# Collaborative palletising arm cell

## Who needs it
- Mid-sized food packers and contract packers who still stack cartons by hand.
- They lease equipment and move it between lines each season, so the cell must work without fences, floor anchors or building work.

## What it handles
- Filled cartons 460 × 255 × 158 mm, up to 12 kg.
- They arrive 1,244 mm above the floor, long side across the conveyor.
- Pallets are 1,050 × 840 × 188 mm. Stack eight layers of six, with gaps of 5 mm at most.
- Rate: six cartons a minute.
- Arm rating: 20 kg at the tool face, gripper included.

## Interfaces
- Tool face to ISO 9409-1-80-6-M8. Between seasons the arm does other jobs, with tools pointing any way.
- The arm also fits stands that buyers own: six M10 on a 210 mm circle and two 8 mm pins.
- Our existing control box supplies 48 V DC, 750 W at most. Sites have compressed air.
- Forklift forks are 150 × 60 mm, 600 to 700 mm between centres.

## Limits
- Stand: 1,700 × 1,100 mm at most.
- Stand, arm and gripper: 500 kg at most, for upper floors.
- Arm IP65, 0 to 50 °C. Floors are hosed daily.

## Safety and service
- ISO 10218 and ISO/TS 15066. The arm stops when someone approaches.
- No carton falls if electricity or air fails.
- A failed drive is exchanged on site with hand tools in two hours.

## Business
- 1,000 cells a year.
- Factory cost: €30,000 at most, without conveyor.
- We machine, weld, cut and bend sheet, paint, print plastics and assemble electronics. Suppliers offer every common casting, forging, moulding, extrusion and composite process, and drive components.

---

**1. Reaching a pallet from a fixed stand**

A gantry over pallet and conveyor would exceed the footprint. A four-axis palletiser would stack flat cartons, but it can't point a tool sideways for the off-season jobs. I choose six axes.

The upper arm is 862 mm between axes and the forearm 728.7. With the 159.3 wrist step the reach is 1,750. The arm's mounting face stands 1,345 above the floor, just over the conveyor's guide rails at 1,323. A lifting column would extend the range, but adds a seventh drive to a tight cost.

The fixed height has a price. At the bottom layer the wrist works 945 below the shoulder. The two links then span √(1,591² − 945²) = 1,280 horizontally. The wrist step and the carton's 128 offset from the tool axis bring that to 1,567, or 1,580 from the base axis with the wrist's 201 side offset, while the farthest carton's centre lies about 1,700 out. As drawn, two cartons in each of the two lowest layers are set down short, and the next carton must push them home. That stays open until the pedestal is lower.

**2. What each axis must hold**

The gripper is estimated at 5.5 kg, which leaves 14.5 kg for the carton. With cartons, the worst weight load has the arm level, the tool down and the carton outward. The arm's own share is an estimate.

| Axis | Payload + arm, N m | Lasting / peak, N m | Brake at output, N m |
|---|---|---|---|
| Shoulder | 364 + 325 | 484 / 738 | 1,010 |
| Elbow | 195 + 85 | 281 / 433 | 404 |
| Wrist 1 | 52 + 5 | 64 / 107 | 121 |

The shoulder can hold full stretch only briefly: 24 A × 690/484 = 34 A, against 24 A lasting. So the load is drawn in for each swing, which should keep the cycle's mean near 410 N m. After two seconds at rest the brakes take over.

Full shoulder torque at its full 120°/s would take 738 × 2.09 = 1,540 W. The controller therefore plans moves within 750 W.

**3. One drive layout in three sizes**

Planetary gears are cheaper, but 5 arcminutes of play is 2.5 mm at full reach, half the permitted carton gap. I use strain wave gears with built-in crossed roller bearings. With the flexspline fixed and 202 teeth on the output ring, the ratio is 101. The shoulder motor then gives 7.3 N m at peak and turns at 2,020 rpm.

Axes 1 and 2 share the large size, the elbow has the medium and the wrists share the small. Axes 1 to 3 share shaft bearings and a drive board. Six individual joints would save some weight, but cost more tools and spares.

Each drive is a complete unit that slides into its housing from the output end. Encoders on motor and output watch each other during a stop.

**4. Joining links without bolt circles**

Outside bolt flanges would widen every joint, and inside bolts would be out of reach. Instead, two flanges mesh with 30° face teeth, and two half clamps wedge them together. One wide tooth sets the orientation.

On the large size, two M6 screws at 14 kN close the teeth with 2π × 14 / (2 tan 36°) = 60 kN, allowing for friction. The drive's peak needs an estimated 35 kN. The halves are forged 7075-T73. T6 is stronger, but can crack under lasting tension in damp air, which T73 resists. T73 yields at about 380 MPa. A screw head, which bears on 9.4 mm round a 6.6 mm hole, presses on it with 14,000 N / 35 mm² = 400 MPa. That is too much: a hardened washer must spread it, on a pocket floor widened to suit. With that pocket 14 mm wide instead of 12, the cheeks beside it carry 14,000 / (2 × 4 × 14) = 125 MPa. The covered clamps still need a long damp test.

**5. Stiff links at an affordable price**

Carbon-fibre tubes would be lighter, but the €30,000 aim rules them out. The upper arm is an extruded 6061 tube, Ø122 with a 4 mm wall; the forearm is Ø98. At 738 N m the upper tube's skimmed end sees about 20 MPa, before the local rise at its pin hole. Turned ends are bonded in over 35 mm and pinned.

Housings, foot, elbow bend and motor carriers are A356 gravity die castings. Sand casting would leave more to machine. Pressure die casting suits neither the cored branches nor full heat treatment.

**6. Keeping water out of turning joints**

An EPDM band covers each clamp. At the six axes its lip runs on a PTFE ring, because rubber would wear on painted aluminium. Sponge gaskets under the caps are squeezed from 3 to 2 mm by fixed feet, so screw torque doesn't set the seal.

**7. Wires inside, air outside**

Power and data run from board to board through hollow shafts, in liners with a 27 mm bore on the large joints. Three wires a pole share 15.6 A as far as the elbow. Loose, fine-stranded wires take the twist.

A second rotating passage for air would crowd the wrists. The 8 mm hose runs outside, through straps and a ball eye. Its slack suits only this cell's safety limits; the arm can make its whole turns only with the hose removed.

**8. Standing free on the floor**

The base measures 1,500 × 1,050 mm. Its 12 mm deck and 8 mm floor plate also serve as ballast. In a power failure the shoulder's brake passes up to 1,010 N m. A base 990 mm wide, with its nearest pads 362 mm from the pedestal's axis, would resist tipping with 456 × 9.81 × 0.362 = 1,620 N m, only 1.6 times as much. On the wider base the pads lie at least 452 mm out, whichever way the castors turn. Stand, arm and payload then resist with 473 × 9.81 × 0.452 = 2,100 N m, 2.1 times the brake's moment and 2.8 times the shoulder's peak. A hard stop adds sideways force at the shoulder, 1,581 mm up, where (2,100 − 1,010) / 1.581 = 690 N would use up the rest. That force must be worked out, then tested.

The pedestal is a 200 mm square tube with a 6 mm wall. At 738 N m its top tilts 0.15 mrad, or 0.26 mm at full reach. Two ribs carry the moment into the fork tubes.

Base and pedestal are stainless 304 for the hosed floor. The scanner post is powder-coated mild steel, which saves money but needs its coating kept whole.

**9. Holding cartons through a failure**

Side clamps need space between stacked cartons, so I use four Ø80 suction cups. At 0.6 bar they pull 4 × 302 = 1,200 N in theory, against 142 N of carton. Only two narrow galleries and a channel carry vacuum: 0.3 L with the cups, for a 60 L/min ejector. Its suction valve is open without current, and a non-return valve holds the vacuum if air fails. Porous board drops a carton once 0.3 × (0.6 − 0.07) = 0.16 L has leaked in. Spring-closed catches must hold it from below, within the 2.5 kg spare over 12 kg. They too need space beside the carton, so they must open above the layer, and they can't close until it is lifted clear of the conveyor. There, and for the last 160 mm or so, suction alone holds it; if the vacuum switch shows then that air has failed, the controller sets the carton down at once.

The conveyor's rails leave 7.5 mm each side of a carton. A distance sensor at the stop measures where it lies.

**Making**

- Castings: heat treated, then turned and milled. Housings and elbow bend use sand cores.
- Tube ends, sensor housing, tool flange, shafts and output flanges: turned, then milled or drilled.
- Half clamps: forged half rings, with groove and screw holes machined.
- Caps: injection moulded in PC-ABS, with 1° draft.
- Bands: compression moulded. Slide rings: turned from sintered tube.
- Base and pedestal: laser-cut plate and sawn sections, TIG welded. The head is ground and tapped after welding.
- Gripper beam: a hollow extrusion, drilled and tapped.
- Bought: gears, motors, brakes, encoders, bearings, seals, force sensor, scanner, castors, ejector, cups, service lift and conveyor.

**Assembly and service**

1. Press the wave generator and bearings onto the shaft before the output flange closes the gear.
2. Add carrier, stator, rotor, brake and liner, then slide the drive into its housing.
3. Weld the base upside down, floor plate last. Bolt on pedestal and scanner post.
4. Build outward from the foot: thread the wires, mesh the teeth, close the clamp, seat the band.
5. Plug in the boards, close the caps, then fit gripper and hose.
6. To exchange a drive, open its cap, unplug and remove the board and any heat bridge, take the links beyond it on the lift, open its output clamp, part the links, remove the ring of screws and slide the unit out.

**Check against the brief**

- 20 kg rating: not shown yet. With the tool down, the shoulder has only about 7% in hand at full stretch and the elbow almost nothing left below its lasting torque, both on the arm's estimated share. That share has to be worked out from the links' weights; to be tested. Held sideways, the same load takes elbow and wrist 1 above their lasting torques, and leaves the shoulder less still. For such jobs the controller works out each axis's torque from the tool's mass and centre of gravity. It refuses a program whose mean passes an axis's lasting torque, or any move that passes its peak. Whether the off-season jobs fit within that must be asked of the buyer.
- 12 kg cartons: to be confirmed by weighing gripper and catches. The gripper's estimate leaves 14.5 kg, and the catches may take all 2.5 kg to spare.
- Eight layers of six: missed for direct placing. Four of 48 cartons must be pushed home. A lower pedestal is the first remedy to try. The farthest carton, 1,708 out, asks the two links to span 1,409, so the wrist may work only √(1,591² − 1,409²) = 739 below the shoulder. The pedestal must therefore come down by 945 − 739 = 206 mm and a margin. The arm's room over the conveyor, its cycle and the hose's slack then have to be worked out.
- Gaps of 5 mm: open. The 3 mm planned throughout leaves 2 mm for the errors of carton, sensor and arm, which have to be added up. If the two lengthwise cartons of each layer lined up with the ends of the row of four beside them, they would lie 109 mm apart. So they stand together, and end 53 mm inside the row at each side. The outer cartons of the next layer overhang them there; how well that layer sits has to be tested.
- Six a minute: the planned 8.1 s cycle gives 7.4 at one pallet place; to be tested over the whole stack.
- Carton size and infeed height: met, with 475 mm between rails and rollers at 1,244 mm.
- Tool face and 210 mm mounting circle: met, with six M8 on 80 mm round a 50 mm recess, and six M10 and two 8 mm pins on 210 mm.
- Any tool direction: met by the bare arm, not with this hose fitted.
- 48 V, 750 W: to be tested. The controller plans each move within it.
- Forks: met. The pockets are 252 × 92 mm inside, 664 mm between centres.
- Stand size: met, 1,500 × 1,050 mm. The castors stay within 1,100, whichever way they turn.
- Mass: close, at an estimated 458.5 kg of 500. The catches and second scanner have to be added, and the whole weighed.
- No fences or anchors: none are drawn. Doing without them depends on the scanners' fields and the sideways force of a hard stop.
- IP65, 0 to 50 °C: to be tested.
- Hosed floor: met by the stainless base; the scanner post and castors depend on their coatings.
- Safety standards: to be tested, once the risk assessment has set the contact forces allowed.
- Stop on approach: missed in part. The single scanner sees 275°, and the pedestal and a tall stack shade some of that. A second scanner is the remedy. On the opposite corner of the stand it would look round the pedestal, but not behind the stack, so its place and the fields of both have to be worked out.
- No dropped carton: missed if air fails, as both valves only delay a leaking carton's fall; the catches, and setting down at once while they are open, are to be tested with leaking cartons.
- Two-hour drive exchange: to be tested. For the base drive, some 60 kg of arm must first be lifted off the foot. A hand-cranked lift for 100 kg comes with the cell, and carries the links before any clamp is opened.
- 1,000 a year: the processes suit it.
- €30,000: not costed; suppliers' prices and our own hours are needed before release. Shared drives, aluminium tubes, gravity castings and the fixed pedestal serve it.

The service lift isn't drawn. The model that follows doesn't have the lower pedestal, the clamp washers, the catches or the second scanner yet. We can't release the cell to you before these are settled and the carton pattern has been tested.

design.py (build123d, millimetres) builds the pieces and their assembly, and ends with product, the parts list, where each made piece names the folder of its shop programs. Its other words: bodies: what moves as one, the first standing still; joins: how the copies of a body hold; joints: a tree, each at 0 in the pose drawn; couples: gears, screws, belts and cables; order: each copy with the way it comes from, and how far; show: about six seconds of the product at work; beside: lies by the product; yearly: how many are made in a year; spec: the ratings, loads, sizes and flows of such a product; drives: what moves each axis; tools: tool points with their payload; harnesses: wires and cables with their ends, holds and runs, cut to length; tolerances: datums, sizes and fits that matter, by piece. Part 1 of 4:

FILE: design.py
"""Collaborative palletising cell: a six-axis 20 kg arm with a vacuum gripper, on a pedestal and a castered base."""

from collections import defaultdict
from functools import cache
from math import acos, cos, degrees, hypot, radians, sin, tan
from types import SimpleNamespace as Sizes

from build123d import *


# ---------------------------------------------------------------- Axes and pose
SHOULDER_HEIGHT, UPPER_ARM, FOREARM = 236.3, 862.0, 728.7
WRIST_SIDE, WRIST_STEP, TOOL_STEP = 201.0, 159.3, 154.3
BASE_TURN, UPPER_RISE, FOREARM_FALL, GRIPPER_TURN = 11, 57, 30.5, 25
TRAVEL = 360  # each axis of the bare arm, either way
# The joint limits in this cell's safety configuration, counted from the drawn pose. They hold for jogging too, take in the pick
# and eight layers on the pallet, and keep the air hose slack and the elbow from folding back
CELL_LIMITS = {1: (-45, 25), 2: (-20, 95), 3: (-90, 50), 4: (-15, 85), 5: (-20, 20), 6: (-110, 25)}
PAYLOAD = 20  # all that the tool flange carries: the gripper takes 5.5 of it, and leaves 14.5 for cartons
RATIO = 101  # 200 teeth on the fixed flexspline, 202 on the output ring

# ---------------------------------------------------------------- Fasteners and fits
PITCH = {2: 0.4, 3: 0.5, 4: 0.7, 5: 0.8, 6: 1, 8: 1.25, 10: 1.5, 12: 1.75}
CLEAR = {2: 2.4, 3: 3.4, 4: 4.5, 5: 5.5, 6: 6.6, 8: 9, 10: 11, 12: 13.5}
HEAD = {2: 3.8, 3: 5.5, 4: 7, 5: 8.5, 6: 10, 8: 13, 10: 16, 12: 18}
KEY = {2: 1.5, 3: 2.5, 4: 3, 5: 4, 6: 5, 8: 6, 10: 8, 12: 10}
PIPE_D, PIPE_PITCH = 13.157, 1.337  # G1/4, ISO 228
PLUG_D, PLUG_PITCH, PLUG_L = 10, 1, 8  # DIN 906
LEAD_IN, BREAK = 0.5, 0.3
SLIDE, EASY, BOND, PRESS, SEAT = 0.02, 0.06, 0.03, 0.025, 0.008  # on the radius: a pilot's play, a large pilot's, a glue line, a ground press fit, a bearing's grip
CENTRED, GEAR_PLAY = 0.01, 0.005  # on the radius: the play of the rotor's bearings in their seats, and of the two pilots in the gear
KEY_PIN, KEY_PIN_L, KEY_PIN_PLAY = 5, 10, 0.05  # clocks the force sensor and the tubes' ends
WASHER = {3: (3.2, 7, 0.5), 4: (4.3, 9, 0.8)}
# The arm's screws are class 12.9; those of the caps have a nylon patch, the others and the pipe threads take threadlocker

# ---------------------------------------------------------------- Seals, drawn at their free size
LIP, BAND_LIP, BAND_GRIP = 0.5, 1, 0.3  # how far a shaft seal's and a band's lip are bent back, and how far a band lies inside its clamp's outside
# At each axis the band's lip presses a PTFE ring on the turning housing. Flange, carrier, housing and ring hold their heights to 0.05
# and the gear is ordered to 0.1, so with the band's own 0.2 the lip is bent back by 0.5 to 1.5
SLIDE_RING_T, SLIDE_RING_W, SLIDE_RING_PLAY, NOSE_STEP, NOSE_L, HEIGHT_HELD = 1.5, 6.5, 0.2, 1, 1.8, 0.05
GASKET_T, GASKET_GAP, GASKET_W = 3, 2, 3.2  # self-adhesive closed-cell EPDM sponge, squeezed by a third
FOOT_RING, TOOL_RING = Sizes(bore=188, cord=3, groove=4, depth=2.3), Sizes(bore=45, cord=1.5, groove=2, depth=1.15)
PORT_RING, SOCKET_RING = Sizes(bore=10, cord=3, groove=4, depth=2.3), Sizes(bore=21, cord=1.5, groove=2, depth=1.15)

# ---------------------------------------------------------------- Clamped connections
# Face teeth and clamp flanks at 30 degrees under each band
# Behind the teeth the bore narrows to the throat, and a web joins the neck to the wall
# The screws take 15, 9 and 3 N m (14, 10 and 4 kN): the flanks then close the teeth with 60, 43 and 17 kN, against 35, 22 and 9 at the drives' peaks
TEETH, FLANK, BAND_T, CLAMP_GAP, CLAMP_ROOM, CLAMP_BEVEL, NECK_RADIUS = 24, 30, 1.5, 1.5, 0.5, 3, 1.5
LARGE = Sizes(name="Large", r=98, rim=82, neck=76, bore=71, throat=66, web=7, tip=1.8, lip=4.5, half=11.5, screw=6, grip=22, length=35, floor=1)
MEDIUM = Sizes(name="Medium", r=78, rim=65, neck=60, bore=55, throat=48, web=9, tip=1.4, lip=4, half=9.5, screw=5, grip=16, length=30, floor=0.5)
SMALL = Sizes(name="Small", r=60, rim=50, neck=46.5, bore=43, throat=42, web=4.5, tip=1, lip=3, half=7.5, screw=4, grip=6, length=16, floor=0.5)

# ---------------------------------------------------------------- Joints
# A joint's z runs from its output teeth toward its cap, and its branch points along +x.
# Motor, shaft and board: one set for axes 1 to 3 and one for the wrists
MAIN = Sizes(name="Main", shaft=22.5, hollow=18.5, liner=16, liner_wall=2.5, journal=15, bearing="6809", bearing_r=29, seal=27.5, stator=50, rotor=32, winding=8,
             sleeve=58, post_r=54, post=4, post_h=25, post_tap=9, board_screw=10, flat=1, brake_h=21, board=62, brake_amps=0.4, bus_pins=3, bundle=6)
LIGHT = Sizes(name="Wrist", shaft=12.5, hollow=9.5, liner=8, liner_wall=1.5, journal=7.5, bearing="6805", bearing_r=18.5, seal=16, stator=30, rotor=18, winding=6,
              sleeve=37, post_r=33.5, post=3, post_h=20, post_tap=8.5, board_screw=6, flat=0.6, brake_h=16, board=52, brake_amps=0.15, bus_pins=1, bundle=4)
# The shoulder's brake holds the stretched arm and stays under its gear's momentary limit of 1400 N m.
# The elbow's stays under its gear's repeated peak; the base has it too, so that neither the stand nor a carton slides when it falls in
MAIN_BRAKE, ELBOW_BRAKE, WRIST_BRAKE = Sizes(name="Main", kit=MAIN, r=48, nm=10), Sizes(name="Elbow", kit=MAIN, r=41, nm=4), Sizes(name="Wrist", kit=LIGHT, r=29, nm=1.2)
BRAKE_DELAY = 2  # seconds at rest, after which the brakes take over from the motors
HUB_PILOT, HUB_SLOTS, HUB_SLOT_W, HUB_SLOT_DEPTH = 2, 6, 4, 1.5  # a brake's disc floats in the slots of its hub
BEARING_W, BEARING_RING, SPRING_H, SHAFT_SEAL_W, OUTPUT_SEAL_W = 7, 1.9, 1, 4, 5
SPIGOT_H, SKIRT_T, AIR_GAP, BRAKE_PLATE, BOARD_T = 2, 2, 0.5, 3, 1.6
ROTOR_STEP, BRAKE_STEP, CAM_STEP = 0.75, 1.5, 1.5
TRACK_RELIEF, TRACK_RAMP = 0.1, 2  # the seal's track lies under the bearing's bore, and a cone of 19 degrees leads the lip onto it
JOURNAL_L, BUSH_PLAY, BUSH_FLANGE = 10, 0.1, 1  # both ends of a cable liner are turned alike
CODE_R, CODE_H, READER_H, READER_SPAN, LEAD_HOLE, LEAD_SLOT = 25, 4, 3, 7, 4.5, 10
RIDE_HEIGHT, POLES_FROM, POLES_TO = 0.3, 0.5, 4  # of the output encoder; the gear's maker grinds the reader's seat to the track within 0.05
LEAD_SEAL_L, LEAD_SEAL_BORE = 5, 1.9
POST_ANGLES, UNIT_SCREW_ANGLES, BRAKE_SCREW_ANGLES = (60, 180, 300), (0, 90, 270), (90, 210, 330)
READER_ANGLE, MOTOR_ANGLE, BRAKE_ANGLE, READER_PLUG_ANGLE, BUS_ANGLE = 180, 255, 135, 165, 30
BUS_INSET, PLUG_INSET = 12, 8  # from a drive board's edge
MOTOR_PLUG, PEG_SPAN, PEG_D = (-13.4, -52.5), 21.74, 3  # the pegs of a Mega-Fit 2x3 header
CLIP_HOLE, CLIP_H, CLIP_W, CLIP_WALL, WALL_CLIP_H, WALL_CLIP_Z = 3.2, 27, 4, 1, 7, 105
BRAKE_HOLES, BRIDGE_L, BRIDGE_SHELF, BRIDGE_EDGES, PAD_T, PAD_GAP, PAD_W = 12, 48, 3, (20, 48.5, 57), 5, 4, 24  # the main boards' heat bridge
SWELL, CREASE, CAP_WALL, CAP_DRAFT, CAP_BEAD, CAP_BEAD_H = 2.5, 3, 2.5, 1, 2, 2
CAP_LAP, CAP_PLAY, CAP_GRIP, CAP_SCREW_L, NOTCH_WALL = 1.5, 0.5, 8, 16, 2.1  # the bead laps over the housing's rim; the screws lie in three notches
LUG_DROP, LUG_H, LUG_TAP, LUG_ROOM = 2, 14, 9.5, 7  # lugs inside the rim, on which the cap's feet stand


def joint(**given):
    """A joint's sizes, with the levels at which its parts stack up."""
    s = Sizes(**given)
    s.r = s.out.r
    s.race_z = s.flange_h + s.spline_h
    s.rim_z = s.race_z + s.race_h + 1
    s.gear_z = s.rim_z + s.rim_t
    s.ledge_z = s.gear_z + s.plate_t
    s.seat_z = s.ledge_z + s.ledge_t
    s.front_z = s.flange_h + SPIGOT_H - BEARING_W - LEAD_IN
    s.rear_z = s.gear_z - SPIGOT_H - SPRING_H - BEARING_W
    s.seal_z = s.flange_h - OUTPUT_SEAL_W - 1
    s.reader_z = s.race_z - 1 - RIDE_HEIGHT
    s.stack_z = s.ledge_z + 2 + s.kit.winding
    s.brake_z = s.stack_z + s.stack + s.kit.winding + 3
    s.board_z = s.brake_z + BRAKE_PLATE + s.kit.post_h
    s.end_z = s.out.half + SLIDE_RING_T
    s.lug_r = s.r - 2 * s.kit.post
    s.liner_z = s.out.lip + 1.5
    s.liner_l = s.board_z + 4 - s.liner_z
    s.top_z = s.height + s.crown
    s.pitch_r = s.flex_r + s.flex_t
    s.pilot_r = s.flex_r + 2.5
    s.rim_r = s.bolt_r - s.bolt - 1
    s.ledge_r = s.bolt_r - s.bolt - 1
    s.reader_r = s.gear_r - SKIRT_T - 3
    return s


# rated is the gear's limit of mean torque over a cycle, peak its repeated peak, amps the motor's current at rated
# Gear sizes 40, 32 and 20 with their bolt circles
SHOULDER = joint(name="Shoulder", out=LARGE, kit=MAIN, height=113.3, reach=116, crown=122, slant=14, edge=22, dome=5, wall=5.5,
                 gear=40, gear_r=85, bolt_r=79, bolt=6, bolts=12, bolt_l=35, spline_r=67.5, out_r=61, out_screw=6, out_l=45, flex_r=51, flex_t=0.6, roller=5,
                 flange_h=20, spline_h=17, race_h=29, rim_t=4, plate_t=8, ledge_t=10, stack=56, rated=484, peak=738, speed=120, amps=24)
ELBOW = joint(name="Elbow", out=MEDIUM, kit=MAIN, height=94, reach=94, crown=100, slant=16, edge=19, dome=4, wall=4,
              gear=32, gear_r=71, bolt_r=66, bolt=5, bolts=12, bolt_l=30, spline_r=55, out_r=50, out_screw=5, out_l=40, flex_r=41, flex_t=0.5, roller=4,
              flange_h=18, spline_h=14, race_h=24, rim_t=4, plate_t=7, ledge_t=8, stack=27, rated=281, peak=433, speed=150, amps=17.5)
WRIST = joint(name="Wrist", out=SMALL, kit=LIGHT, height=84.3, reach=75, crown=76, slant=18, edge=16, dome=3, wall=3.5,
              gear=20, gear_r=47, bolt_r=43, bolt=4, bolts=8, bolt_l=25, spline_r=35, out_r=31, out_screw=3, out_l=30, flex_r=25.5, flex_t=0.3, roller=3,
              flange_h=15, spline_h=9, race_h=18, rim_t=3, plate_t=5, ledge_t=6, stack=25, rated=64, peak=107, speed=210, amps=5.5)
OUTPUT_SCREWS, UNIT_SCREW_L, RIM_RISE = 16, 16, 4
BEND_LEG = SHOULDER.reach + SHOULDER.height - ELBOW.height - (WRIST_SIDE - WRIST_STEP)
BEND_R, BEND_WALL = 79, 4
BEND_Z = BEND_LEG - BEND_R

# ---------------------------------------------------------------- Tubes, foot and tool end
UPPER_TUBE = Sizes(length=UPPER_ARM - SHOULDER.reach - ELBOW.reach, r=61, ends=(MEDIUM, MEDIUM), flares=(26, 26), pin=0, straps=(160, 555))
FORE_TUBE = Sizes(length=FOREARM - BEND_LEG - WRIST.reach, r=49, ends=(MEDIUM, SMALL), flares=(26, 18), pin=180, straps=(140, 475))
TUBE_COLLAR = 6
TUBE_WALL, TUBE_SKIM, TUBE_LAP, TUBE_BOND, TUBE_PIN_Z = 4, 0.5, 35, 0.1, 14  # the flared ends are bonded into the tube
FOOT_R, FOOT_H, FOOT_FLANGE, FOOT_ROOM = 122.5, SHOULDER_HEIGHT - SHOULDER.height, 14, 89.5
FOOT_BOLT_R, FOOT_BOLT, FOOT_POCKET, FOOT_PIN = 105, 10, 20, 8  # six M10 on 210 and two 8 pins
FOOT_TURN, FOOT_PIN_ANGLES = 45, (0, 180)
FOOT_CLIP_ANGLE, FOOT_CLIP_R, FOOT_CLIP_Z, FOOT_DRAFT = 45, FOOT_ROOM + 1, 50, 1.1
PIN_L, PIN_HOLE, PIN_GRIP = 20, 10.5, 0.03  # a dowel lies in two blind holes; the pedestal's are pressed in
SOCKET_Z, SOCKET_SEAT, SOCKET_HOLE, SOCKET_BACK, SOCKET_SPOT = 42, 104, 19, 14, 40
SOCKET_FLANGE, SOCKET_FLANGE_T, SOCKET_BOLT_R, SOCKET_TAP = 28, 3, 16, 8  # M23 socket with a square flange, four M3 on 32
RING_H, RING_T, RING_LEAD_D = 5, 3.5, 3
TOOL_H = TOOL_STEP - WRIST.height
TOOL_R, TOOL_ROOM, TOOL_WEB_Z, TOOL_WEB_T, TOOL_END = 58, 53, 33, 5, 62
SENSOR_R, SENSOR_H, SENSOR_BOLT_R, SENSOR_HUB_R, SENSOR_HUB_BOLT_R, SENSOR_PILOT = 42, 16, 36, 26, 18, 8
SENSOR_Z, SENSOR_PIN_ANGLE = TOOL_WEB_Z + TOOL_WEB_T, 120
SENSOR_N, SENSOR_NM = 600, 60  # full scale: the payload takes 300 N and 30 N m in a lift, and the arm's 200 N and 20 N m of contact lie on top
ISO_R, ISO_BOLT_R, ISO_RECESS, ISO_DEPTH, ISO_PIN, ISO_THREAD = 50, 40, 25, 6, 8, 12.5  # ISO 9409-1-80-6-M8
ISO_T = TOOL_H - SENSOR_Z - SENSOR_H
TOOL_BOARD_R, TOOL_POST_R, TOOL_POST_H, TOOL_PLUG_R, SENSOR_LEAD_R = 34, 28, 8, 27, 38
TOOL_CLIP_Y, TOOL_CLIP_H, TOOL_BUNDLE = 10, 23, 3
TOOL_NETS = ("AI2", "AI3", "DI1", "DI0", "+24V", "DO1", "DO0", "GND")  # the tool socket's pins 1 to 8
SENSOR_NETS = ("+3V3", "GND", "FT_CS", "FT_SCK", "FT_MISO", "FT_MOSI")
TOOL_SOCKET_ANGLE, TOOL_SOCKET_Z, TOOL_SOCKET_SEAT = 215, 18, 57.5  # M8 8-pin socket with an M10 x 0.75 thread

# ---------------------------------------------------------------- Gripper
ADAPTER_R, ADAPTER_H = 56, 23
PLATE_L, PLATE_W, PLATE_T, PLATE_SHIFT, PLATE_CORNER = 350, 180, 15, 48, 12
POCKET_XS, POCKET_Y, POCKET_DEPTH, SINK = ((-115, -62), (72, 211)), 72, 12, {6: 7, 8: 8.5}  # under the plate
BEAM_L, BEAM_W, BEAM_H, BEAM_SHIFT, BEAM_WALL, COVER_T = 320, 190, 50, 32, 2.5, 5
BEAM_PORT_Y, BEAM_PORT_Z, BEAM_BOLT_X, BEAM_BOLT_Y = 87, 17, 120, 82
# Only two galleries in the beam's webs and a channel across the plate carry vacuum: 0.06 L, and 0.3 L with the cups
GALLERY_D, GALLERY_Z, WEB_W, SIDE_VOID_ZS = PLUG_D - PLUG_PITCH, 36, 18, (-10, 12)
CHANNEL_X, CHANNEL_W, CHANNEL_DEPTH = 57, 8, 7
CUP_H, CUP_R, CUP_STEP, CUP_Y, CUP_STUD, CARTON_SHIFT = 48, 40, 104, 69, 7, 128
GROOVE_W, GROOVE_PATH = 4, (8.5, CUP_Y + 9, 5)  # the gasket's groove round the channel
EJECTOR_X, EJECTOR_Y, EJECTOR = 26, -CUP_Y, (104, 20, 22)
PORT_D, EJECTOR_BOLT_XS, EJECTOR_SINK, EJECTOR_TAP = 7, (-16, 18), 4, 9
HOSE_D, STRAP_W, STRAP_T, HOSE_LIFT = 8, 22, 3, 12
BUCKLE_ANGLE, BUCKLE_PAD, BUCKLE_L = 235, 4, 30
GUIDE_R, GUIDE_Z, GUIDE_OUT, UPPER_HOSE_ANGLE, FORE_HOSE_ANGLE = 22, 34, 94, 75, 180

# ---------------------------------------------------------------- Base, pedestal and scanner post
CASTOR_H, CASTOR_X, CASTOR_Y, CASTOR_PLATE, CASTOR_HOLES = 118, 590, 480, (118, 84), (50, 30)  # whichever way they turn, the pads lie at least 452 from the pedestal's axis
WHEEL_AT, WHEEL_D, PAD_Y, KNOB_Z, KNOB_H = (34, 36), 64, -28, 60, 20
BASE_L, BASE_W, BASE_CUT, FLOOR_T, DECK_T = 1500, 1050, 100, 8, 12
FORK_W, FORK_H, FORK_WALL, FORK_X, SKIRT_SHEET, SKIRT_INSET = 260, 100, 4, 332, 4, 6
RIB_Y, RIB_H, PLUG_WELD_D, PLUG_WELD_X, PLUG_WELD_YS = 112, 90, 24, 235, (100, 300)  # under the pedestal
DECK_Z = CASTOR_H + FLOOR_T + FORK_H + DECK_T
MOUNT_Z, COLUMN_W, COLUMN_WALL, COLUMN_CORNER = 1345, 200, 6, 15
SOLE_R, SOLE_T, SOLE_BOLT_R, HEAD_T, VENT_D = 165, 12, 145, 19.5, 60
HEAD_TAP = 13.5  # blind
COLUMN_H = MOUNT_Z - HEAD_T - SOLE_T - DECK_Z
POST_AT, POST_W, POST_WALL, POST_H, POST_CORNER = (-290, -265), 200, 3, 596, 6
POST_PLATE_T, POST_PLAY, POST_HOLES, POST_SIDE_HOLES, POST_CABLE_D, POST_CABLE_Z = 12, 1, 100, 120, 20, 90

# ---------------------------------------------------------------- Conveyor, pallet and cartons
CONVEYOR_AT, CONVEYOR_L, CONVEYOR_W, CONVEYOR_H, FRAME_H, FRAME_W = (-55, 810), 3490, 500, 1237, 145, 40
LEG_XS, LEG_W, LEG_D, BRACE_ZS, BRACE_H = (-1580, 0, 1580), 100, 45, (400, 730), 75
ROLLER_D, ROLLER_STEP, ROLLERS, ROLLER_RISE = 60, 115, 30, 7
RAIL_Z, RAIL_H, RAIL_T, RAIL_PLAY, RAIL_XS = 1305, 36, 12, 7.5, (-1600, -60, 1420)
RAIL_FLARE, RAIL_FLARE_L = 18, 100  # where the cartons come in
END_CAP_T, GUSSET_BOLT_ZS = 14, (50, 115)
SLOT_Z, SLOT_W, SLOT_DEPTH, SLOT_END_GAP = 34, 16, 3, 10
STOP_X, STOP_T, STOP_RISE = 1360, 6, 20  # a low blade between two rollers; the sensor before it tells the arm where between the rails the carton lies
TOWER_X, TOWER_LAMP_Z, TOWER_TIER, TOWER_R, TOWER_LID = -1490, 1675, 72, 31, 14
REGULATOR_AT = (-75, -CONVEYOR_W / 2, 1130)
CARTON_L, CARTON_W, CARTON_H, CARTON_GAP = 460, 255, 158, 3
CONVEYOR_CARTONS = (-1165, -290, 945)
PALLET_AT, PALLET_TURN, PALLET_L, PALLET_W, PALLET_H, STACK_Y = (1305, 0), 3.5, 1050, 840, 188, -45


# ================================================================ Outlines
def polar(r, angle):
    return r * cos(radians(angle)), r * sin(radians(angle))


def circle_of(r, count, start=None):
    """Evenly spaced points, which straddle +x unless start is given."""
    return [polar(r, (180 / count if start is None else start) + 360 * k / count) for k in range(count)]


def corners(x, y):
    return [(i * x, j * y) for i in (-1, 1) for j in (-1, 1)]


def rounded(x, y, radius):
    return [(-x, -y, -radius), (x, -y, -radius), (x, y, -radius), (-x, y, -radius)]


def traced(outline):
    """A closed outline of (x, y) or (x, y, corner) as (x, y, radius of the arc that ends there, + if it turns left). A corner over 0 is a chamfer, under 0 a radius."""
    nodes = []
    for before, here, after in zip(outline[-1:] + outline[:-1], outline, outline[1:] + outline[:1]):
        p = Vector(*here[:2])
        if len(here) == 2:
            nodes.append((p.X, p.Y, 0))
            continue
        back, on = (Vector(*before[:2]) - p).normalized(), (Vector(*after[:2]) - p).normalized()
        radius = max(-here[2], 0)
        leg = radius / tan(acos(back.dot(on)) / 2) if radius else here[2]
        a, b = p + back * leg, p + on * leg
        nodes += [(a.X, a.Y, 0), (b.X, b.Y, radius if on.cross(back).Z > 0 else -radius)]
    return nodes


def drawn(outline, plane=Plane.XZ):
    """The sketch of an outline; on XZ it is the half section of a round piece."""
    nodes = traced(outline)
    with BuildSketch(plane) as sketch:
        with BuildLine():
            for a, b in zip(nodes[-1:] + nodes[:-1], nodes):
                if b[2]:
                    RadiusArc(a[:2], b[:2], -b[2])
                elif hypot(a[0] - b[0], a[1] - b[1]) > 1e-6:
                    Line(a[:2], b[:2])
        make_face()
    return sketch.sketch


def ring(inner, outer, low, high):
    return drawn([(inner, low), (outer, low), (outer, high), (inner, high)])


def ring_groove(o):
    """For an O-ring, in the face at z = 0."""
    r = (o.bore + o.cord) / 2
    return ring(r - o.groove / 2, r + o.groove / 2, 0, o.depth)


def discs(points, d, z=0, plane=Plane.XY):
    with BuildSketch(plane.offset(z)) as sketch:
        with Locations(*points):
            Circle(d / 2)
    return sketch.sketch


UP, DOWN = (Align.CENTER, Align.CENTER, Align.MIN), (Align.CENTER, Align.CENTER, Align.MAX)
CUT, CENTRE, FLIP = Mode.SUBTRACT, [(0, 0)], Rot(180, 0, 0)


# ================================================================ Clamped connections
def flank_z(c, r):
    return c.lip + (c.rim - r) * tan(radians(FLANK))


def lip_outline(c, at=0, way=1):
    """From the tooth tips over the rim and down the clamp flank to the end of the neck."""
    lip = ((c.bore, -c.tip), (c.rim, -c.tip), (c.rim, c.lip), (c.neck, flank_z(c, c.neck), -NECK_RADIUS), (c.neck, c.half, -NECK_RADIUS))
    return [(r, at + way * z, *corner) for r, z, *corner in lip][::way]


def throat_outline(c, z):
    """From a level in the throat back to the teeth."""
    return [(c.throat, z), (c.throat, c.lip), (c.bore, c.lip)]


def root_depth(r):
    return r * sin(radians(90 / TEETH)) * tan(radians(FLANK))


def gap_angles(pocketed):
    """The toothed flange lacks the gap at 0, which leaves its one wide tooth."""
    return [(k + 0.5 * pocketed) * 360 / TEETH for k in range(0 if pocketed else 1, TEETH)]


def key_width(c):
    return 2 * c.rim * sin(radians(180 / TEETH))


@cache
def tooth_gaps(c_name, pocketed):
    """What is cut from a flange's face. The pocketed flange loses the tooth that would meet the wide one."""
    c = {size.name: size for size in (LARGE, MEDIUM, SMALL)}[c_name]
    quarter, over = radians(90 / TEETH), c.tip + BREAK
    with BuildPart() as gap:
        for r in (c.bore - 2, c.rim + 1):
            wide = r * tan(quarter) + over / tan(radians(FLANK)) / cos(quarter)
            with BuildSketch(Plane.YZ.offset(r)):
                Polygon((-wide, -over), (wide, -over), (0, root_depth(r)), align=None)
        loft(ruled=True)
    with BuildPart() as gaps:
        add([gap.part.rotate(Axis.Z, angle) for angle in gap_angles(pocketed)])
        if pocketed:
            with Locations(((c.bore + c.rim) / 2, 0)):
                Box(c.rim - c.bore + 1.6, key_width(c), 2 * over - 0.2)
    return gaps.part


def clamp_outline(c):
    side, inner, root = c.half - CLAMP_ROOM, c.neck + CLAMP_ROOM, c.rim + CLAMP_ROOM
    outer = c.r - BAND_T
    return [(inner, -side, BREAK), (outer, -side, CLAMP_BEVEL), (outer, side, CLAMP_BEVEL), (inner, side, BREAK),
            (inner, flank_z(c, inner), BREAK), (root, flank_z(c, root)), (root, -flank_z(c, root)), (inner, -flank_z(c, inner), BREAK)]


def clamp_screw_x(c):
    return c.rim + CLAMP_ROOM + CLEAR[c.screw] / 2 + 1


def make_half_clamp(c):
    """Two equal halves: each has a pocket for a head at one end and a thread at the other."""
    x, across = clamp_screw_x(c), Plane(origin=(0, 0, 0), x_dir=(1, 0, 0), z_dir=(0, 1, 0))
    with BuildPart() as pocket:
        with BuildSketch(across.offset(c.grip)):
            SlotCenterPoint((c.r, 0), (x, 0), 2 * c.screw)
        extrude(amount=c.r)
        fillet(pocket.edges().group_by(Axis.Y)[0], c.floor)
    with BuildPart() as clamp:
        revolve(drawn(clamp_outline(c)), Axis.Z, 180)
        split(bisect_by=across.offset(CLAMP_GAP / 2))
        extrude(discs([(x, 0)], CLEAR[c.screw], 0, across), c.r, mode=CUT)
        add(pocket.part, mode=CUT)
        extrude(discs([(-x, 0)], c.screw, 0, across), c.length - c.grip + 2, mode=CUT)
        extrude(discs([(-x, 0)], c.screw - PITCH[c.screw], 0, across), c.length - c.grip + 4, mode=CUT)
    return clamp.part


def band_outline(c):
    """It sits astride the clamp's two bevels. From the foot of each a long slanted lip runs out, which the face beside the clamp bends back."""
    inside = -BAND_T - BAND_GRIP
    edge = [(c.r + r, c.half + z, *corner) for r, z, *corner in ((0.4, -1.7), (-2.3, -1.7, -0.2), (0, 0.6), (-0.5, BAND_LIP), (inside - 1.9, -1.6), (inside, -CLAMP_ROOM - CLAMP_BEVEL))]
    return [*((r, -z, *corner) for r, z, *corner in edge[::-1]), (c.r + 0.7, 0, -60), *edge]


def slide_ring_outline(c):
    """Its skirt centres it on the housing's nose, the band's lip presses it to the housing's turned end, and the clamp shuts it in."""
    bore, skirt = c.r - SLIDE_RING_W, c.r - NOSE_STEP + SLIDE_RING_PLAY
    return [(bore, 0), (skirt + SLIDE_RING_T, 0), (skirt + SLIDE_RING_T, 2 * SLIDE_RING_T, LEAD_IN), (skirt, 2 * SLIDE_RING_T, BREAK), (skirt, SLIDE_RING_T), (bore, SLIDE_RING_T)]


def make_slide_ring(c):
    with BuildPart() as slide:
        revolve(drawn(slide_ring_outline(c)), Axis.Z)
    return slide.part


def make_seal_band(c):
    with BuildPart() as band:
        revolve(drawn(band_outline(c)), Axis.Z)
    return band.part


# ================================================================ Housings and caps
def branch_plane(s):
    """The teeth of a housing's branch, with z into the housing."""
    return Plane(origin=(s.reach, 0, s.height), x_dir=(0, 0, 1), z_dir=(-1, 0, 0))


def lid_plane(s):
    """The slanted rim: high over the branch, low at the back."""
    a = radians(s.slant)
    return Plane(origin=(0, 0, s.height + s.r + RIM_RISE - s.r * tan(a)), x_dir=(cos(a), 0, sin(a)), z_dir=(-sin(a), 0, cos(a)))


def skin_r(s, z):
    return s.r + SWELL - (z - s.height) * tan(radians(CAP_DRAFT))


def barrel(s, inset, low):
    """Half section of the skin that housing and cap share, or of the room inside it."""
    shoulder_z = s.top_z - s.dome - inset
    return drawn([(0, low), (s.r - inset - SWELL * (s.out.half - low) / (s.height - s.out.half), low), (s.r + SWELL - inset, s.height, -6 * s.r),
                  (skin_r(s, shoulder_z) - inset, shoulder_z, inset - s.edge), (s.r / 3, s.top_z - inset, -4 * s.r), (0, s.top_z - inset)], Plane.XZ.rotated((0, 0, 180)))


def seat_outline(s):
    """The ledge that the drive is screwed to, with the pilot round the motor carrier."""
    low, outer, spot = s.ledge_z - s.plate_t, s.r - 1.5, s.bolt_r + HEAD[s.bolt] / 2 + 0.75
    under = [(s.gear_r + 4, low), (s.gear_r + 5, s.ledge_z, -2), (outer, s.ledge_z)] if outer - s.gear_r > 11 and s.wall < 4 else [(outer, low)]
    return [(s.ledge_r, s.ledge_z, LEAD_IN), (s.gear_r, s.ledge_z), (s.gear_r, low, 1), *under, (outer, s.seat_z + 1.5), (spot, s.seat_z + 1.5), (spot, s.seat_z), (s.ledge_r, s.seat_z)]


def web_z(s, c):
    """Where the throat ends, clear of the ledge."""
    return min(c.half + c.web, s.reach - s.r + 0.5)


def branch_room(s, c, bore, out):
    return drawn([(0, -out), (bore, -out), (bore, web_z(s, c)), (c.throat, web_z(s, c)), (c.r - s.wall - 1, web_z(s, c) + c.bore - c.throat, -3), (c.r - s.wall - 1, s.reach), (0, s.reach)])


def housing_skin(s, c, stock=0):
    """Barrel and branch as one solid; stock lengthens their ends."""
    with BuildPart() as skin:
        revolve(barrel(s, 0, s.out.half - stock), Axis.Z)
        extrude(discs(CENTRE, 2 * c.r, c.half - stock, branch_plane(s)), s.reach - c.half + stock)
        crease = [e for e in skin.edges() if e.geom_type not in (GeomType.CIRCLE, GeomType.LINE)]
        fillet(crease, CREASE)
    return skin.part


def lug_frames(s):
    """The seat of each of the cap's feet, with x outward."""
    return [Rot(0, 0, angle) * Pos(s.lug_r, 0, round(lid_plane(s).origin.Z + polar(s.lug_r, angle)[0] * tan(radians(s.slant)) - LUG_DROP, 1)) for angle in POST_ANGLES]


def lug_seat(s):
    return 2 * s.kit.post + 2


def keyhole(r, reach, z):
    """Round at the origin, and straight from there along +x."""
    with BuildSketch(Plane.XY.offset(z)) as sketch:
        Circle(r)
        Rectangle(reach, 2 * r, align=(Align.MIN, Align.CENTER))
    return sketch.sketch


def housing_room(s, c, seat, bore, out):
    with BuildPart() as lug:
        extrude(keyhole(s.kit.post + 0.5, s.r - s.lug_r, -LUG_H), LUG_H + 1)
    with BuildPart() as room:
        revolve(barrel(s, s.wall, -out), Axis.Z)
        revolve(branch_plane(s) * branch_room(s, c, bore, out), Axis((0, 0, s.height), (1, 0, 0)))
        revolve(drawn(seat), Axis.Z, mode=CUT)
        add([frame * lug.part for frame in lug_frames(s)], mode=CUT)
    return room.part


def nose_outline(s):
    """The housing's mouth, turned for the slide ring."""
    return [(s.r - s.wall - 1, s.end_z), (s.r - NOSE_STEP, s.end_z, LEAD_IN), (s.r - NOSE_STEP, s.end_z + NOSE_L), (s.r + CREASE, s.end_z + NOSE_L)]


def unit_screws(s):
    return [polar(s.bolt_r, angle) for angle in UNIT_SCREW_ANGLES]


def posts(k):
    return [polar(k.post_r, angle) for angle in POST_ANGLES]


def brake_screws(k):
    return [polar(k.post_r, angle) for angle in BRAKE_SCREW_ANGLES]


def make_housing(s, c):
    with BuildPart() as housing:
        add(housing_skin(s, c))
        add(housing_room(s, c, seat_outline(s), c.throat, 5), mode=CUT)
        split(bisect_by=lid_plane(s), keep=Keep.BOTTOM)
        revolve(drawn([*nose_outline(s), (s.r + CREASE, 0), (s.r - s.wall - 1, 0)]), Axis.Z, mode=CUT)
        for frame in lug_frames(s):
            extrude(discs(CENTRE, lug_seat(s), 0, Plane(frame)), 2 * LUG_DROP, mode=CUT)
            extrude(discs(CENTRE, s.kit.post, 0, Plane(frame)), -LUG_TAP, mode=CUT)
            extrude(discs(CENTRE, s.kit.post - PITCH[s.kit.post], 0, Plane(frame)), -LUG_TAP - 2, mode=CUT)
        revolve(branch_plane(s) * drawn([*lip_outline(c), (c.rim, c.half), (c.rim, c.half + 1), *throat_outline(c, c.half + 1)]), Axis((0, 0, s.height), (1, 0, 0)))
        add(branch_plane(s) * tooth_gaps(c.name, True), mode=CUT)
        extrude(discs(circle_of(s.bolt_r, s.bolts), CLEAR[s.bolt], s.ledge_z), s.ledge_t, mode=CUT)
        # The heads of the drive's three unit screws enter these holes and clock it; the fourth passes the encoder's lead
        extrude(discs(circle_of(s.bolt_r, 4, 0), CLEAR[6], s.ledge_z), s.ledge_t, mode=CUT)
    return housing.part


def cap_notches(s, wall=0):
    """The notches that the cap's screws lie in; with wall, the plastic round them."""
    r, low = WASHER[s.kit.post][1] / 2 + 0.3 + wall, CAP_GRIP - CAP_WALL * bool(wall)
    with BuildPart() as notch:
        loft([keyhole(r + rise * tan(radians(CAP_DRAFT)), s.r / 3, low + rise) for rise in (0, s.r)], ruled=True)
        if not wall:
            Cylinder(CLEAR[s.kit.post] / 2, low, align=UP)
    return [frame * notch.part for frame in lug_frames(s)]


def cap_feet(s):
    """They stand on the housing's lugs, and so set the gasket's squeeze."""
    with BuildPart() as foot:
        Cone(lug_seat(s) / 2 - 0.7, lug_seat(s) / 2 - 0.5, CAP_GRIP - 1, align=UP)
    return [frame * foot.part for frame in lug_frames(s)]


def cap_bodies(s):
    """The cap's outside with the bead on its rim, and the room under it with the rebate for the housing, both running on below the rim."""
    with BuildPart() as outside:
        revolve(barrel(s, -CAP_BEAD, s.out.half - 1), Axis.Z)
        split(bisect_by=lid_plane(s).offset(GASKET_GAP + CAP_BEAD_H), keep=Keep.BOTTOM)
        revolve(barrel(s, 0, s.out.half), Axis.Z)
    with BuildPart() as rebate:
        revolve(barrel(s, -CAP_PLAY, -1), Axis.Z)
        split(bisect_by=lid_plane(s).offset(GASKET_GAP), keep=Keep.BOTTOM)
    with BuildPart() as room:
        revolve(barrel(s, CAP_WALL, 0), Axis.Z)
        add(cap_notches(s, NOTCH_WALL), mode=CUT)
        add(rebate.part)
    return outside.part, room.part


def make_cap(s):
    outside, room = cap_bodies(s)
    with BuildPart() as cap:
        add(outside)
        add(room, mode=CUT)
        split(bisect_by=lid_plane(s).offset(-CAP_LAP))
        add(cap_feet(s))
        add(cap_notches(s), mode=CUT)
    return cap.part


def gasket_axes(s):
    """Middle and half axes of the gasket's outer edge, in the rim's plane."""
    r = skin_r(s, lid_plane(s).origin.Z) - 0.4
    return -0.6, r / cos(radians(s.slant)), r


def make_cap_gasket(s):
    x, long, short = gasket_axes(s)
    with BuildPart() as gasket:
        with BuildSketch(), Locations((x, 0)):
            Ellipse(long, short)
            Ellipse(long - GASKET_W, short - GASKET_W, mode=CUT)
        extrude(amount=GASKET_T)
    return gasket.part


BEND = Sizes(reach=BEND_LEG, height=BEND_LEG)


def bend_body(r):
    """A quarter of a torus, between the two short legs."""
    with BuildPart() as body:
        revolve(discs(CENTRE, 2 * r, BEND_Z), Axis((BEND_R, 0, BEND_Z), (0, 1, 0)), 90)
    return body.part


def make_elbow_bend():
    c = MEDIUM
    with BuildPart() as leg:
        revolve(drawn([*lip_outline(c), (c.r, c.half), (c.r, BEND_Z), *throat_outline(c, BEND_Z)]), Axis.Z)
    with BuildPart() as bend:
        add(bend_body(c.r))
        add(bend_body(c.r - BEND_WALL), mode=CUT)
        add([leg.part, branch_plane(BEND) * Rot(0, 0, 180) * leg.part])
        fillet([e for e in bend.edges().filter_by(GeomType.CIRCLE) if abs(e.radius - c.r + BEND_WALL) < 0.01 and e.length > 2 * c.r], 2)
        add([tooth_gaps(c.name, True), branch_plane(BEND) * tooth_gaps(c.name, True)], mode=CUT)
    return bend.part


# ================================================================ Tubes and foot
def seam_z(t, k):
    """Where the tube meets its first (0) or second (1) end, measured from that end's teeth."""
    return t.ends[k].half + TUBE_COLLAR + t.flares[k]


def end_frame(t, k):
    return Pos(0, 0, t.length) * FLIP if k else Location()


def pin_plane(t, k):
    """On the tube's skin over an end's spigot, with z inward."""
    return Plane(origin=(*polar(t.r, t.pin), seam_z(t, k) + TUBE_PIN_Z), x_dir=(0, 0, 1), z_dir=(*polar(-1, t.pin), 0))


def tube_outline(t):
    low, high, bore = seam_z(t, 0), t.length - seam_z(t, 1), t.r - TUBE_WALL
    lap, deep = bore + TUBE_SKIM, TUBE_LAP + 1
    return [(lap, low, LEAD_IN), (t.r, low, BREAK), (t.r, high, BREAK), (lap, high, LEAD_IN), (lap, high - deep), (bore, high - deep), (bore, low + deep), (lap, low + deep)]


def make_tube(t):
    with BuildPart() as tube:
        revolve(drawn(tube_outline(t)), Axis.Z)
        for k in (0, 1):
            extrude(discs(CENTRE, KEY_PIN + KEY_PIN_PLAY, 0, Plane(end_frame(t, k) * pin_plane(t, k).location)), KEY_PIN_L, mode=CUT)
    return tube.part


def tube_end_outline(t, k):
    c, seam, spigot = t.ends[k], seam_z(t, k), t.r - TUBE_WALL + TUBE_SKIM - TUBE_BOND
    bore = t.r - TUBE_WALL - 3.5
    return [*lip_outline(c), (c.r, c.half, BREAK), (c.r, c.half + TUBE_COLLAR, -6), (t.r, seam), (spigot, seam), (spigot, seam + TUBE_LAP, 1),
            (bore, seam + TUBE_LAP, LEAD_IN), (bore, seam - 4), *throat_outline(c, c.half + 2)]


def make_tube_end(t, k):
    with BuildPart() as flare:
        revolve(drawn(tube_end_outline(t, k)), Axis.Z)
        add(tooth_gaps(t.ends[k].name, False), mode=CUT)
        extrude(discs(CENTRE, KEY_PIN - PIN_GRIP, 0, pin_plane(t, k)), KEY_PIN_L, mode=CUT)
    return flare.part


def foot_outline():
    c, top = LARGE, FOOT_H - LARGE.half
    return [(FOOT_ROOM + 2, 0, 1), (FOOT_R, 0, 1), (FOOT_R, FOOT_FLANGE, -6), (c.r + 6, top / 2 + 6, -150), (c.r, top - RING_H), (c.r - RING_T, top - RING_H), (c.r - RING_T, top, LEAD_IN),
            *lip_outline(c, FOOT_H, -1), (c.bore, FOOT_H - c.lip), (c.throat, FOOT_H - c.lip), (c.throat, top - 11), (FOOT_ROOM, top - 11, -5)]


def foot_pins():
    return [polar(FOOT_BOLT_R, angle) for angle in FOOT_PIN_ANGLES]


def socket_screws(z=0):
    return [(x, y + z) for x, y in circle_of(SOCKET_BOLT_R, 4)]


def make_foot():
    with BuildPart() as foot:
        revolve(drawn(foot_outline()), Axis.Z)
        add(Pos(0, 0, FOOT_H) * FLIP * tooth_gaps(LARGE.name, True), mode=CUT)
        extrude(discs(circle_of(FOOT_BOLT_R, 6), CLEAR[FOOT_BOLT]), FOOT_FLANGE, mode=CUT)
        with BuildSketch(Plane.XY.offset(FOOT_FLANGE)), PolarLocations(FOOT_R, 6, 30):
            SlotCenterToCenter(2 * (FOOT_R - FOOT_BOLT_R), FOOT_POCKET)
        extrude(amount=FOOT_H, mode=CUT)
        extrude(discs(foot_pins(), FOOT_PIN + 0.1), PIN_HOLE, mode=CUT)
        revolve(ring_groove(FOOT_RING), Axis.Z, mode=CUT)
        extrude(discs([(0, SOCKET_Z)], SOCKET_HOLE, 0, Plane.YZ), FOOT_R, mode=CUT)
        extrude(discs(socket_screws(SOCKET_Z), 3, SOCKET_SEAT, Plane.YZ), -SOCKET_TAP, mode=CUT)
        extrude(discs(socket_screws(SOCKET_Z), 3 - PITCH[3], SOCKET_SEAT, Plane.YZ), -SOCKET_TAP - 2, mode=CUT)
        extrude(discs([(0, SOCKET_Z)], SOCKET_SPOT, SOCKET_SEAT, Plane.YZ), FOOT_R, mode=CUT)
        extrude(discs(CENTRE, RING_LEAD_D, -1, RING_LEAD), 35, mode=CUT)
    return foot.part


# The light ring's lead leaves inward
RING_LEAD = Plane(origin=(LARGE.r - RING_T, 0, FOOT_H - LARGE.half - RING_H + 2), x_dir=(0, 1, 0), z_dir=(-1, 0, 0))


def make_light_ring():
    with BuildPart() as light:
        revolve(ring(LARGE.r - RING_T + BOND, LARGE.r, 0, RING_H), Axis.Z)
    return light.part


def make_arm_socket():
    """It comes with its leads crimped in; their plugs pass the foot's hole."""
    with BuildPart() as socket:
        with BuildSketch():
            RectangleRounded(SOCKET_FLANGE, SOCKET_FLANGE, 3)
        extrude(amount=SOCKET_FLANGE_T)
        revolve(drawn([(0, -SOCKET_BACK), (SOCKET_HOLE / 2 - 0.2, -SOCKET_BACK, LEAD_IN), (SOCKET_HOLE / 2 - 0.2, 1), (11.5, 1), (11.5, 24, LEAD_IN), (9, 24), (9, 6), (0, 6)]), Axis.Z)
        revolve(ring_groove(SOCKET_RING), Axis.Z, mode=CUT)
        extrude(discs(socket_screws(), CLEAR[3]), SOCKET_FLANGE_T, mode=CUT)
    return socket.part


def make_panel_socket(thread, inside, flange, outside, mouth):
    with BuildPart() as socket:
        Cylinder(thread / 2, inside, align=DOWN)
        with BuildSketch():
            RegularPolygon(flange / 2, 6)
        extrude(amount=outside / 4)
        Cylinder(flange * 0.4, outside, align=UP)
        extrude(discs(CENTRE, mouth, outside / 4), outside, mode=CUT)
    return socket.part


# ================================================================ Drive unit: made pieces
def output_flange_outline(s):
    """The pilot is a close fit in the toothed ring, and is turned with the bearing's seat: they centre the wave generator."""
    c, k, top = s.out, s.kit, s.flange_h + SPIGOT_H
    relief = k.bearing_r - BEARING_RING
    return [*lip_outline(c)[:-1], (c.neck, c.half + 0.5, BREAK), (s.spline_r, c.half + 0.5), (s.spline_r, s.flange_h, LEAD_IN), (s.pilot_r - GEAR_PLAY, s.flange_h), (s.pilot_r - GEAR_PLAY, top, BREAK),
            (k.bearing_r + CENTRED, top, LEAD_IN), (k.bearing_r + CENTRED, s.front_z), (relief, s.front_z), (relief, s.front_z - 1), (k.journal + BOND, s.front_z - 1, BREAK), (k.journal + BOND, s.liner_z),
            (k.liner - k.liner_wall, s.liner_z), (k.liner - k.liner_wall, c.lip, -1), (c.bore, c.lip)]


def make_output_flange(s):
    with BuildPart() as flange:
        revolve(drawn(output_flange_outline(s)), Axis.Z)
        add(tooth_gaps(s.out.name, False), mode=CUT)
        extrude(discs(circle_of(s.out_r, OUTPUT_SCREWS), CLEAR[s.out_screw], s.out.lip), s.flange_h, mode=CUT)
    return flange.part


def shaft_outline(s):
    k = s.kit
    cam, rotor, brake, top = k.shaft + CAM_STEP + PRESS, k.shaft - ROTOR_STEP - BOND, k.shaft - BRAKE_STEP - BOND, s.brake_z + k.brake_h + CODE_H
    seat, track, seat_end = k.shaft + SEAT, k.shaft - TRACK_RELIEF, s.rear_z + BEARING_W
    return [(k.hollow, s.front_z, BREAK), (seat, s.front_z, LEAD_IN), (seat, s.front_z + BEARING_W), (cam, s.front_z + BEARING_W, BREAK), (cam, s.race_z), (cam + 2, s.race_z),
            (cam + 2, s.race_z + 2), (cam, s.race_z + 4), (cam, s.rear_z), (seat, s.rear_z), (seat, seat_end), (track, seat_end + 1), (track, s.stack_z - TRACK_RAMP),
            (rotor, s.stack_z), (rotor, s.brake_z, 0.2), (brake, s.brake_z), (brake, top, BREAK), (k.hollow, top, BREAK)]


def flat_x(k):
    """The two flats that drive the brake's hub."""
    return k.shaft - BRAKE_STEP - k.flat


def make_rotor_shaft(s):
    k = s.kit
    with BuildPart() as shaft:
        revolve(drawn(shaft_outline(s)), Axis.Z)
        with BuildSketch(Plane.XY.offset(s.brake_z + HUB_PILOT / 2)):
            Circle(k.shaft)
            Rectangle(2 * (flat_x(k) - BOND), 3 * k.shaft, mode=CUT)
        extrude(amount=k.brake_h + CODE_H, mode=CUT)
    return shaft.part


def carrier_outline(s):
    k, under = s.kit, s.gear_z - SPIGOT_H
    return [(k.bearing_r + CENTRED, s.rear_z, LEAD_IN), (k.bearing_r + 4, s.rear_z, LEAD_IN), (k.bearing_r + 4, under), (s.rim_r - GEAR_PLAY, under, BREAK), (s.rim_r - GEAR_PLAY, s.gear_z),
            (s.gear_r - EASY, s.gear_z, BREAK), (s.gear_r - EASY, s.ledge_z, LEAD_IN), (k.sleeve, s.ledge_z), (k.sleeve, s.brake_z, BREAK), (k.stator + BOND, s.brake_z, LEAD_IN),
            (k.stator + BOND, s.stack_z), (k.stator - 1.5, s.stack_z), (k.stator - 1.5, s.ledge_z, -1), (k.seal, s.ledge_z, BREAK), (k.seal, s.ledge_z - SHAFT_SEAL_W),
            (k.shaft + 2, s.ledge_z - SHAFT_SEAL_W), (k.shaft + 2, under), (k.bearing_r + CENTRED, under)]


def bridge_screws(angle=0):
    return [polar(MAIN.post_r, angle + way * 180 / BRAKE_HOLES) for way in (-1, 1)]


def bridge_outline():
    """A foot beside the brake's coil, and a shelf over it that reaches under all six transistors."""
    (tip, inner, outer), top = BRIDGE_EDGES, MAIN.post_h - PAD_GAP
    return [(inner, 0), (outer, 0), (outer, top, -1), (tip, top, -1), (tip, top - BRIDGE_SHELF, -1), (inner, top - BRIDGE_SHELF, -1)]


def make_heat_bridge():
    """Takes the transistors' heat from the pad under a main board to the motor carrier."""
    top = MAIN.post_h - PAD_GAP
    with BuildPart() as bridge:
        extrude(drawn(bridge_outline()), BRIDGE_L / 2, both=True)
        Cylinder(CODE_R + 1, top, align=UP, mode=CUT)
        extrude(discs(bridge_screws(), CLEAR[3]), top, mode=CUT)
        extrude(discs(bridge_screws(), 6, top), -BRIDGE_SHELF, mode=CUT)
    return bridge.part


def make_thermal_pad():
    with BuildPart() as pad:
        with Locations((BRIDGE_EDGES[0] + 1 + PAD_W / 2, 0)):
            Box(PAD_W, BRIDGE_L, PAD_T, align=UP)
        Cylinder(CODE_R + 1.5, PAD_T, align=UP, mode=CUT)
    return pad.part


def make_motor_carrier(s):
    """The gear's end plate, with the rear bearing in its hub and the stator in its sleeve."""
    k = s.kit
    with BuildPart() as carrier:
        revolve(drawn(carrier_outline(s)), Axis.Z)
        extrude(discs(circle_of(s.bolt_r, s.bolts), CLEAR[s.bolt], s.gear_z), s.plate_t, mode=CUT)
        extrude(discs(unit_screws(s), CLEAR[3], s.gear_z), s.plate_t, mode=CUT)
        extrude(discs([polar(s.bolt_r, READER_ANGLE)], LEAD_HOLE, s.gear_z), s.plate_t, mode=CUT)
        extrude(discs(posts(k) + brake_screws(k), k.post, s.brake_z), -k.post_tap, mode=CUT)
        extrude(discs(posts(k) + brake_screws(k), k.post - PITCH[k.post], s.brake_z), -k.post_tap - 0.7 * k.post, mode=CUT)
        if k is MAIN:
            extrude(discs(bridge_screws(MOTOR_ANGLE), 3, s.brake_z), -6, mode=CUT)
            extrude(discs(bridge_screws(MOTOR_ANGLE), 3 - PITCH[3], s.brake_z), -8.1, mode=CUT)
        with Locations(Rot(0, 0, MOTOR_ANGLE) * Pos(k.post_r, 0, s.brake_z)):
            Box(20, LEAD_SLOT, k.winding + 3, align=DOWN, mode=CUT)
    return carrier.part


def liner_outline(s):
    """One end is bonded into the output flange, the other runs in a bush in the drive board. The mouths are rounded for the wires."""
    k, top = s.kit, s.liner_l
    bore = k.liner - k.liner_wall
    return [(bore, 0, -LEAD_IN), (k.journal, 0, BREAK), (k.journal, JOURNAL_L), (k.liner, JOURNAL_L + 1), (k.liner, top - JOURNAL_L - 1), (k.journal, top - JOURNAL_L), (k.journal, top, BREAK), (bore, top, -LEAD_IN)]


def make_cable_liner(s):
    with BuildPart() as liner:
        revolve(drawn(liner_outline(s)), Axis.Z)
    return liner.part


def clip_holes(k):
    """For the clips on the bus's way to the shaft and to the branch."""
    return [polar(k.board - 29, BUS_ANGLE), polar(k.board - 7, -BUS_ANGLE / 3)]


def board_notches(k):
    """Where the wrists' board passes the lugs of its housing."""
    return [polar(WRIST.lug_r, angle) for angle in POST_ANGLES if k is LIGHT]

def make_drive_board(k):
    with BuildPart() as board:
        revolve(ring(k.liner + 1, k.board, 0, BOARD_T), Axis.Z)
        extrude(discs(posts(k), CLEAR[k.post] - 0.2), BOARD_T, mode=CUT)
        extrude(discs(clip_holes(k), CLIP_HOLE), BOARD_T, mode=CUT)
        if k is MAIN:
            extrude(discs([(MOTOR_PLUG[0] + way * PEG_SPAN / 2, MOTOR_PLUG[1]) for way in (-1, 1)], PEG_D), BOARD_T, mode=CUT)
        else:
            extrude(discs(board_notches(k), 2 * LUG_ROOM), BOARD_T, mode=CUT)
    return board.part


# ================================================================ Drive unit: bought pieces
def reader_screws(s):
    spread = degrees(READER_SPAN / s.reader_r)
    return [polar(s.reader_r, READER_ANGLE + way * spread) for way in (-1, 1)]


def roller_centre(s):
    return s.spline_r + 0.5, s.race_z + s.race_h - s.roller - 2


def make_gear_outer_ring(s):
    (r, z), bore, skirt = roller_centre(s), s.spline_r + 1, s.gear_r - SKIRT_T
    with BuildPart() as outer:
        revolve(drawn([(skirt, s.seal_z, BREAK), (s.gear_r, s.seal_z), (s.gear_r, s.rim_z), (bore, s.rim_z), (bore, z + s.roller - 0.5), (r + s.roller, z), (bore, z - s.roller + 0.5),
                       (bore, s.race_z + 1), (bore + 3.5, s.race_z + 1), (bore + 3.5, s.reader_z), (skirt, s.reader_z)]), Axis.Z)
        extrude(discs(circle_of(s.bolt_r, s.bolts), s.bolt, s.rim_z), -15, mode=CUT)
        extrude(discs(unit_screws(s), 3, s.rim_z), -10, mode=CUT)
        extrude(discs(reader_screws(s), 2, s.reader_z), 7, mode=CUT)
        extrude(discs([polar(s.bolt_r, READER_ANGLE)], LEAD_HOLE, s.reader_z), s.rim_z, mode=CUT)
    return outer.part


def make_bearing_race(s):
    r, z = roller_centre(s)
    with BuildPart() as race:
        revolve(drawn([(s.flex_r + 2, s.race_z), (s.spline_r, s.race_z), (s.spline_r, z - s.roller + 0.5), (r - s.roller, z), (s.spline_r, z + s.roller - 0.5),
                       (s.spline_r, s.race_z + s.race_h), (s.flex_r + 2, s.race_z + s.race_h)]), Axis.Z)
        extrude(discs(circle_of(s.out_r, OUTPUT_SCREWS), s.out_screw, s.race_z), s.out.lip + s.out_l + 1.5 - s.race_z, mode=CUT)
    return race.part


def make_crossed_rollers(s):
    r, z = roller_centre(s)
    with BuildPart() as rollers:
        revolve(drawn([(r - s.roller, z, 0.8), (r, z - s.roller, 0.8), (r + s.roller, z, 0.8), (r, z + s.roller, 0.8)]), Axis.Z)
    return rollers.part


def make_circular_spline(s):
    with BuildPart() as spline:
        revolve(drawn([(s.pilot_r, s.flange_h, BREAK), (s.spline_r, s.flange_h), (s.spline_r, s.race_z - 1), (s.spline_r - 1.5, s.race_z - 1), (s.spline_r - 1.5, s.race_z),
                       (s.pitch_r + 0.1, s.race_z), (s.pitch_r + 0.1, s.flange_h + SPIGOT_H + 0.5), (s.pilot_r, s.flange_h + SPIGOT_H + 0.5)]), Axis.Z)
        extrude(discs(circle_of(s.out_r, OUTPUT_SCREWS), CLEAR[s.out_screw], s.flange_h), s.spline_h, mode=CUT)
    return spline.part


def make_encoder_track(s):
    with BuildPart() as track:
        revolve(ring(s.spline_r - 1.5, s.spline_r + POLES_TO, s.race_z - 1, s.race_z), Axis.Z)
    return track.part


def make_flexspline(s):
    bore, mouth = s.flex_r - s.flex_t, s.flange_h + SPIGOT_H + 0.5
    with BuildPart() as hat:
        revolve(drawn([(bore, mouth), (s.pitch_r, mouth), (s.pitch_r, s.race_z), (s.flex_r, s.race_z + 3), (s.flex_r, s.rim_z, -1), (s.gear_r - 0.2, s.rim_z),
                       (s.gear_r - 0.2, s.gear_z), (s.rim_r, s.gear_z, BREAK), (s.rim_r, s.rim_z + s.flex_t), (bore, s.rim_z + s.flex_t, -1 - s.flex_t)]), Axis.Z)
        extrude(discs(circle_of(s.bolt_r, s.bolts), CLEAR[s.bolt], s.rim_z), s.rim_t, mode=CUT)
        extrude(discs(unit_screws(s), CLEAR[3], s.rim_z), s.rim_t, mode=CUT)
        extrude(discs([polar(s.bolt_r, READER_ANGLE)], LEAD_HOLE, s.rim_z), s.rim_t, mode=CUT)
    return hat.part


def make_wave_generator(s):
    low, outer = s.flange_h + SPIGOT_H + 0.5, s.flex_r - s.flex_t - 0.05
    ball = s.flex_r / 12
    with BuildPart() as cam:
        revolve(drawn([(s.kit.shaft + CAM_STEP, low, LEAD_IN), (outer, low), (outer, s.race_z), (s.kit.shaft + CAM_STEP, s.race_z, LEAD_IN)]), Axis.Z)
        revolve(ring(outer - 1.2 - 1.6 * ball, outer - 1.2, low, s.race_z), Axis.Z, mode=CUT)
        with Locations((0, 0, (low + s.race_z) / 2)):
            Torus(outer - 1.2 - 0.8 * ball, ball)
    return cam.part


def make_encoder_reader(s):
    spread = degrees((READER_SPAN + 3) / s.reader_r)
    with BuildPart() as reader:
        revolve(Rot(0, 0, READER_ANGLE - spread) * ring(s.spline_r + POLES_FROM, s.gear_r - SKIRT_T - 0.3, s.reader_z - READER_H, s.reader_z), Axis.Z, 2 * spread)
        extrude(discs(reader_screws(s), CLEAR[2], s.reader_z), -READER_H, mode=CUT)
    return reader.part


def make_lead_seal():
    """Keeps the gear's grease from following the encoder's lead."""
    r, bore = LEAD_HOLE / 2, LEAD_SEAL_BORE / 2
    ribs = [(r + BREAK * (k % 2), LEAD_SEAL_L * (k / 4 - 1)) for k in range(1, 5)]
    with BuildPart() as seal:
        revolve(drawn([(bore, -LEAD_SEAL_L), (r - BREAK, -LEAD_SEAL_L), *ribs, (r + 0.75, 0), (r + 0.75, 2), (bore, 2)]), Axis.Z)
    return seal.part


def make_liner_bush(k):
    """Slit, so that it snaps into the drive board's hole."""
    bore, hole = k.journal + BUSH_PLAY, k.liner + 1
    with BuildPart() as bush:
        revolve(drawn([(bore, -1, BREAK), (hole - BREAK, -1), (hole + BREAK, 0), (hole, 0), (hole, BOARD_T), (hole + 1.5, BOARD_T), (hole + 1.5, BOARD_T + BUSH_FLANGE), (bore, BOARD_T + BUSH_FLANGE)]), Axis.Z)
        with Locations((-hole, 0)):
            Box(8, 2, 8, mode=CUT)
    return bush.part


def make_lip_seal(inner, outer, width):
    back = min(1.2, (outer - inner) / 3.5)
    with BuildPart() as seal:
        revolve(drawn([(inner + 0.6, 0), (outer, 0, LEAD_IN), (outer, width, LEAD_IN), (outer - back, width), (outer - back, 1.5), (inner + back + 0.4, 1.5), (inner + back, width - 0.5),
                       (inner - LIP, width - 1), (inner - LIP, width - 2)]), Axis.Z)
    return seal.part


def make_o_ring(o):
    with BuildPart() as seal:
        Torus((o.bore + o.cord) / 2, o.cord / 2)
    return seal.part


def make_washer(d):
    bore, outside, thickness = WASHER[d]
    with BuildPart() as washer:
        revolve(ring(bore / 2, outside / 2, 0, thickness), Axis.Z)
    return washer.part
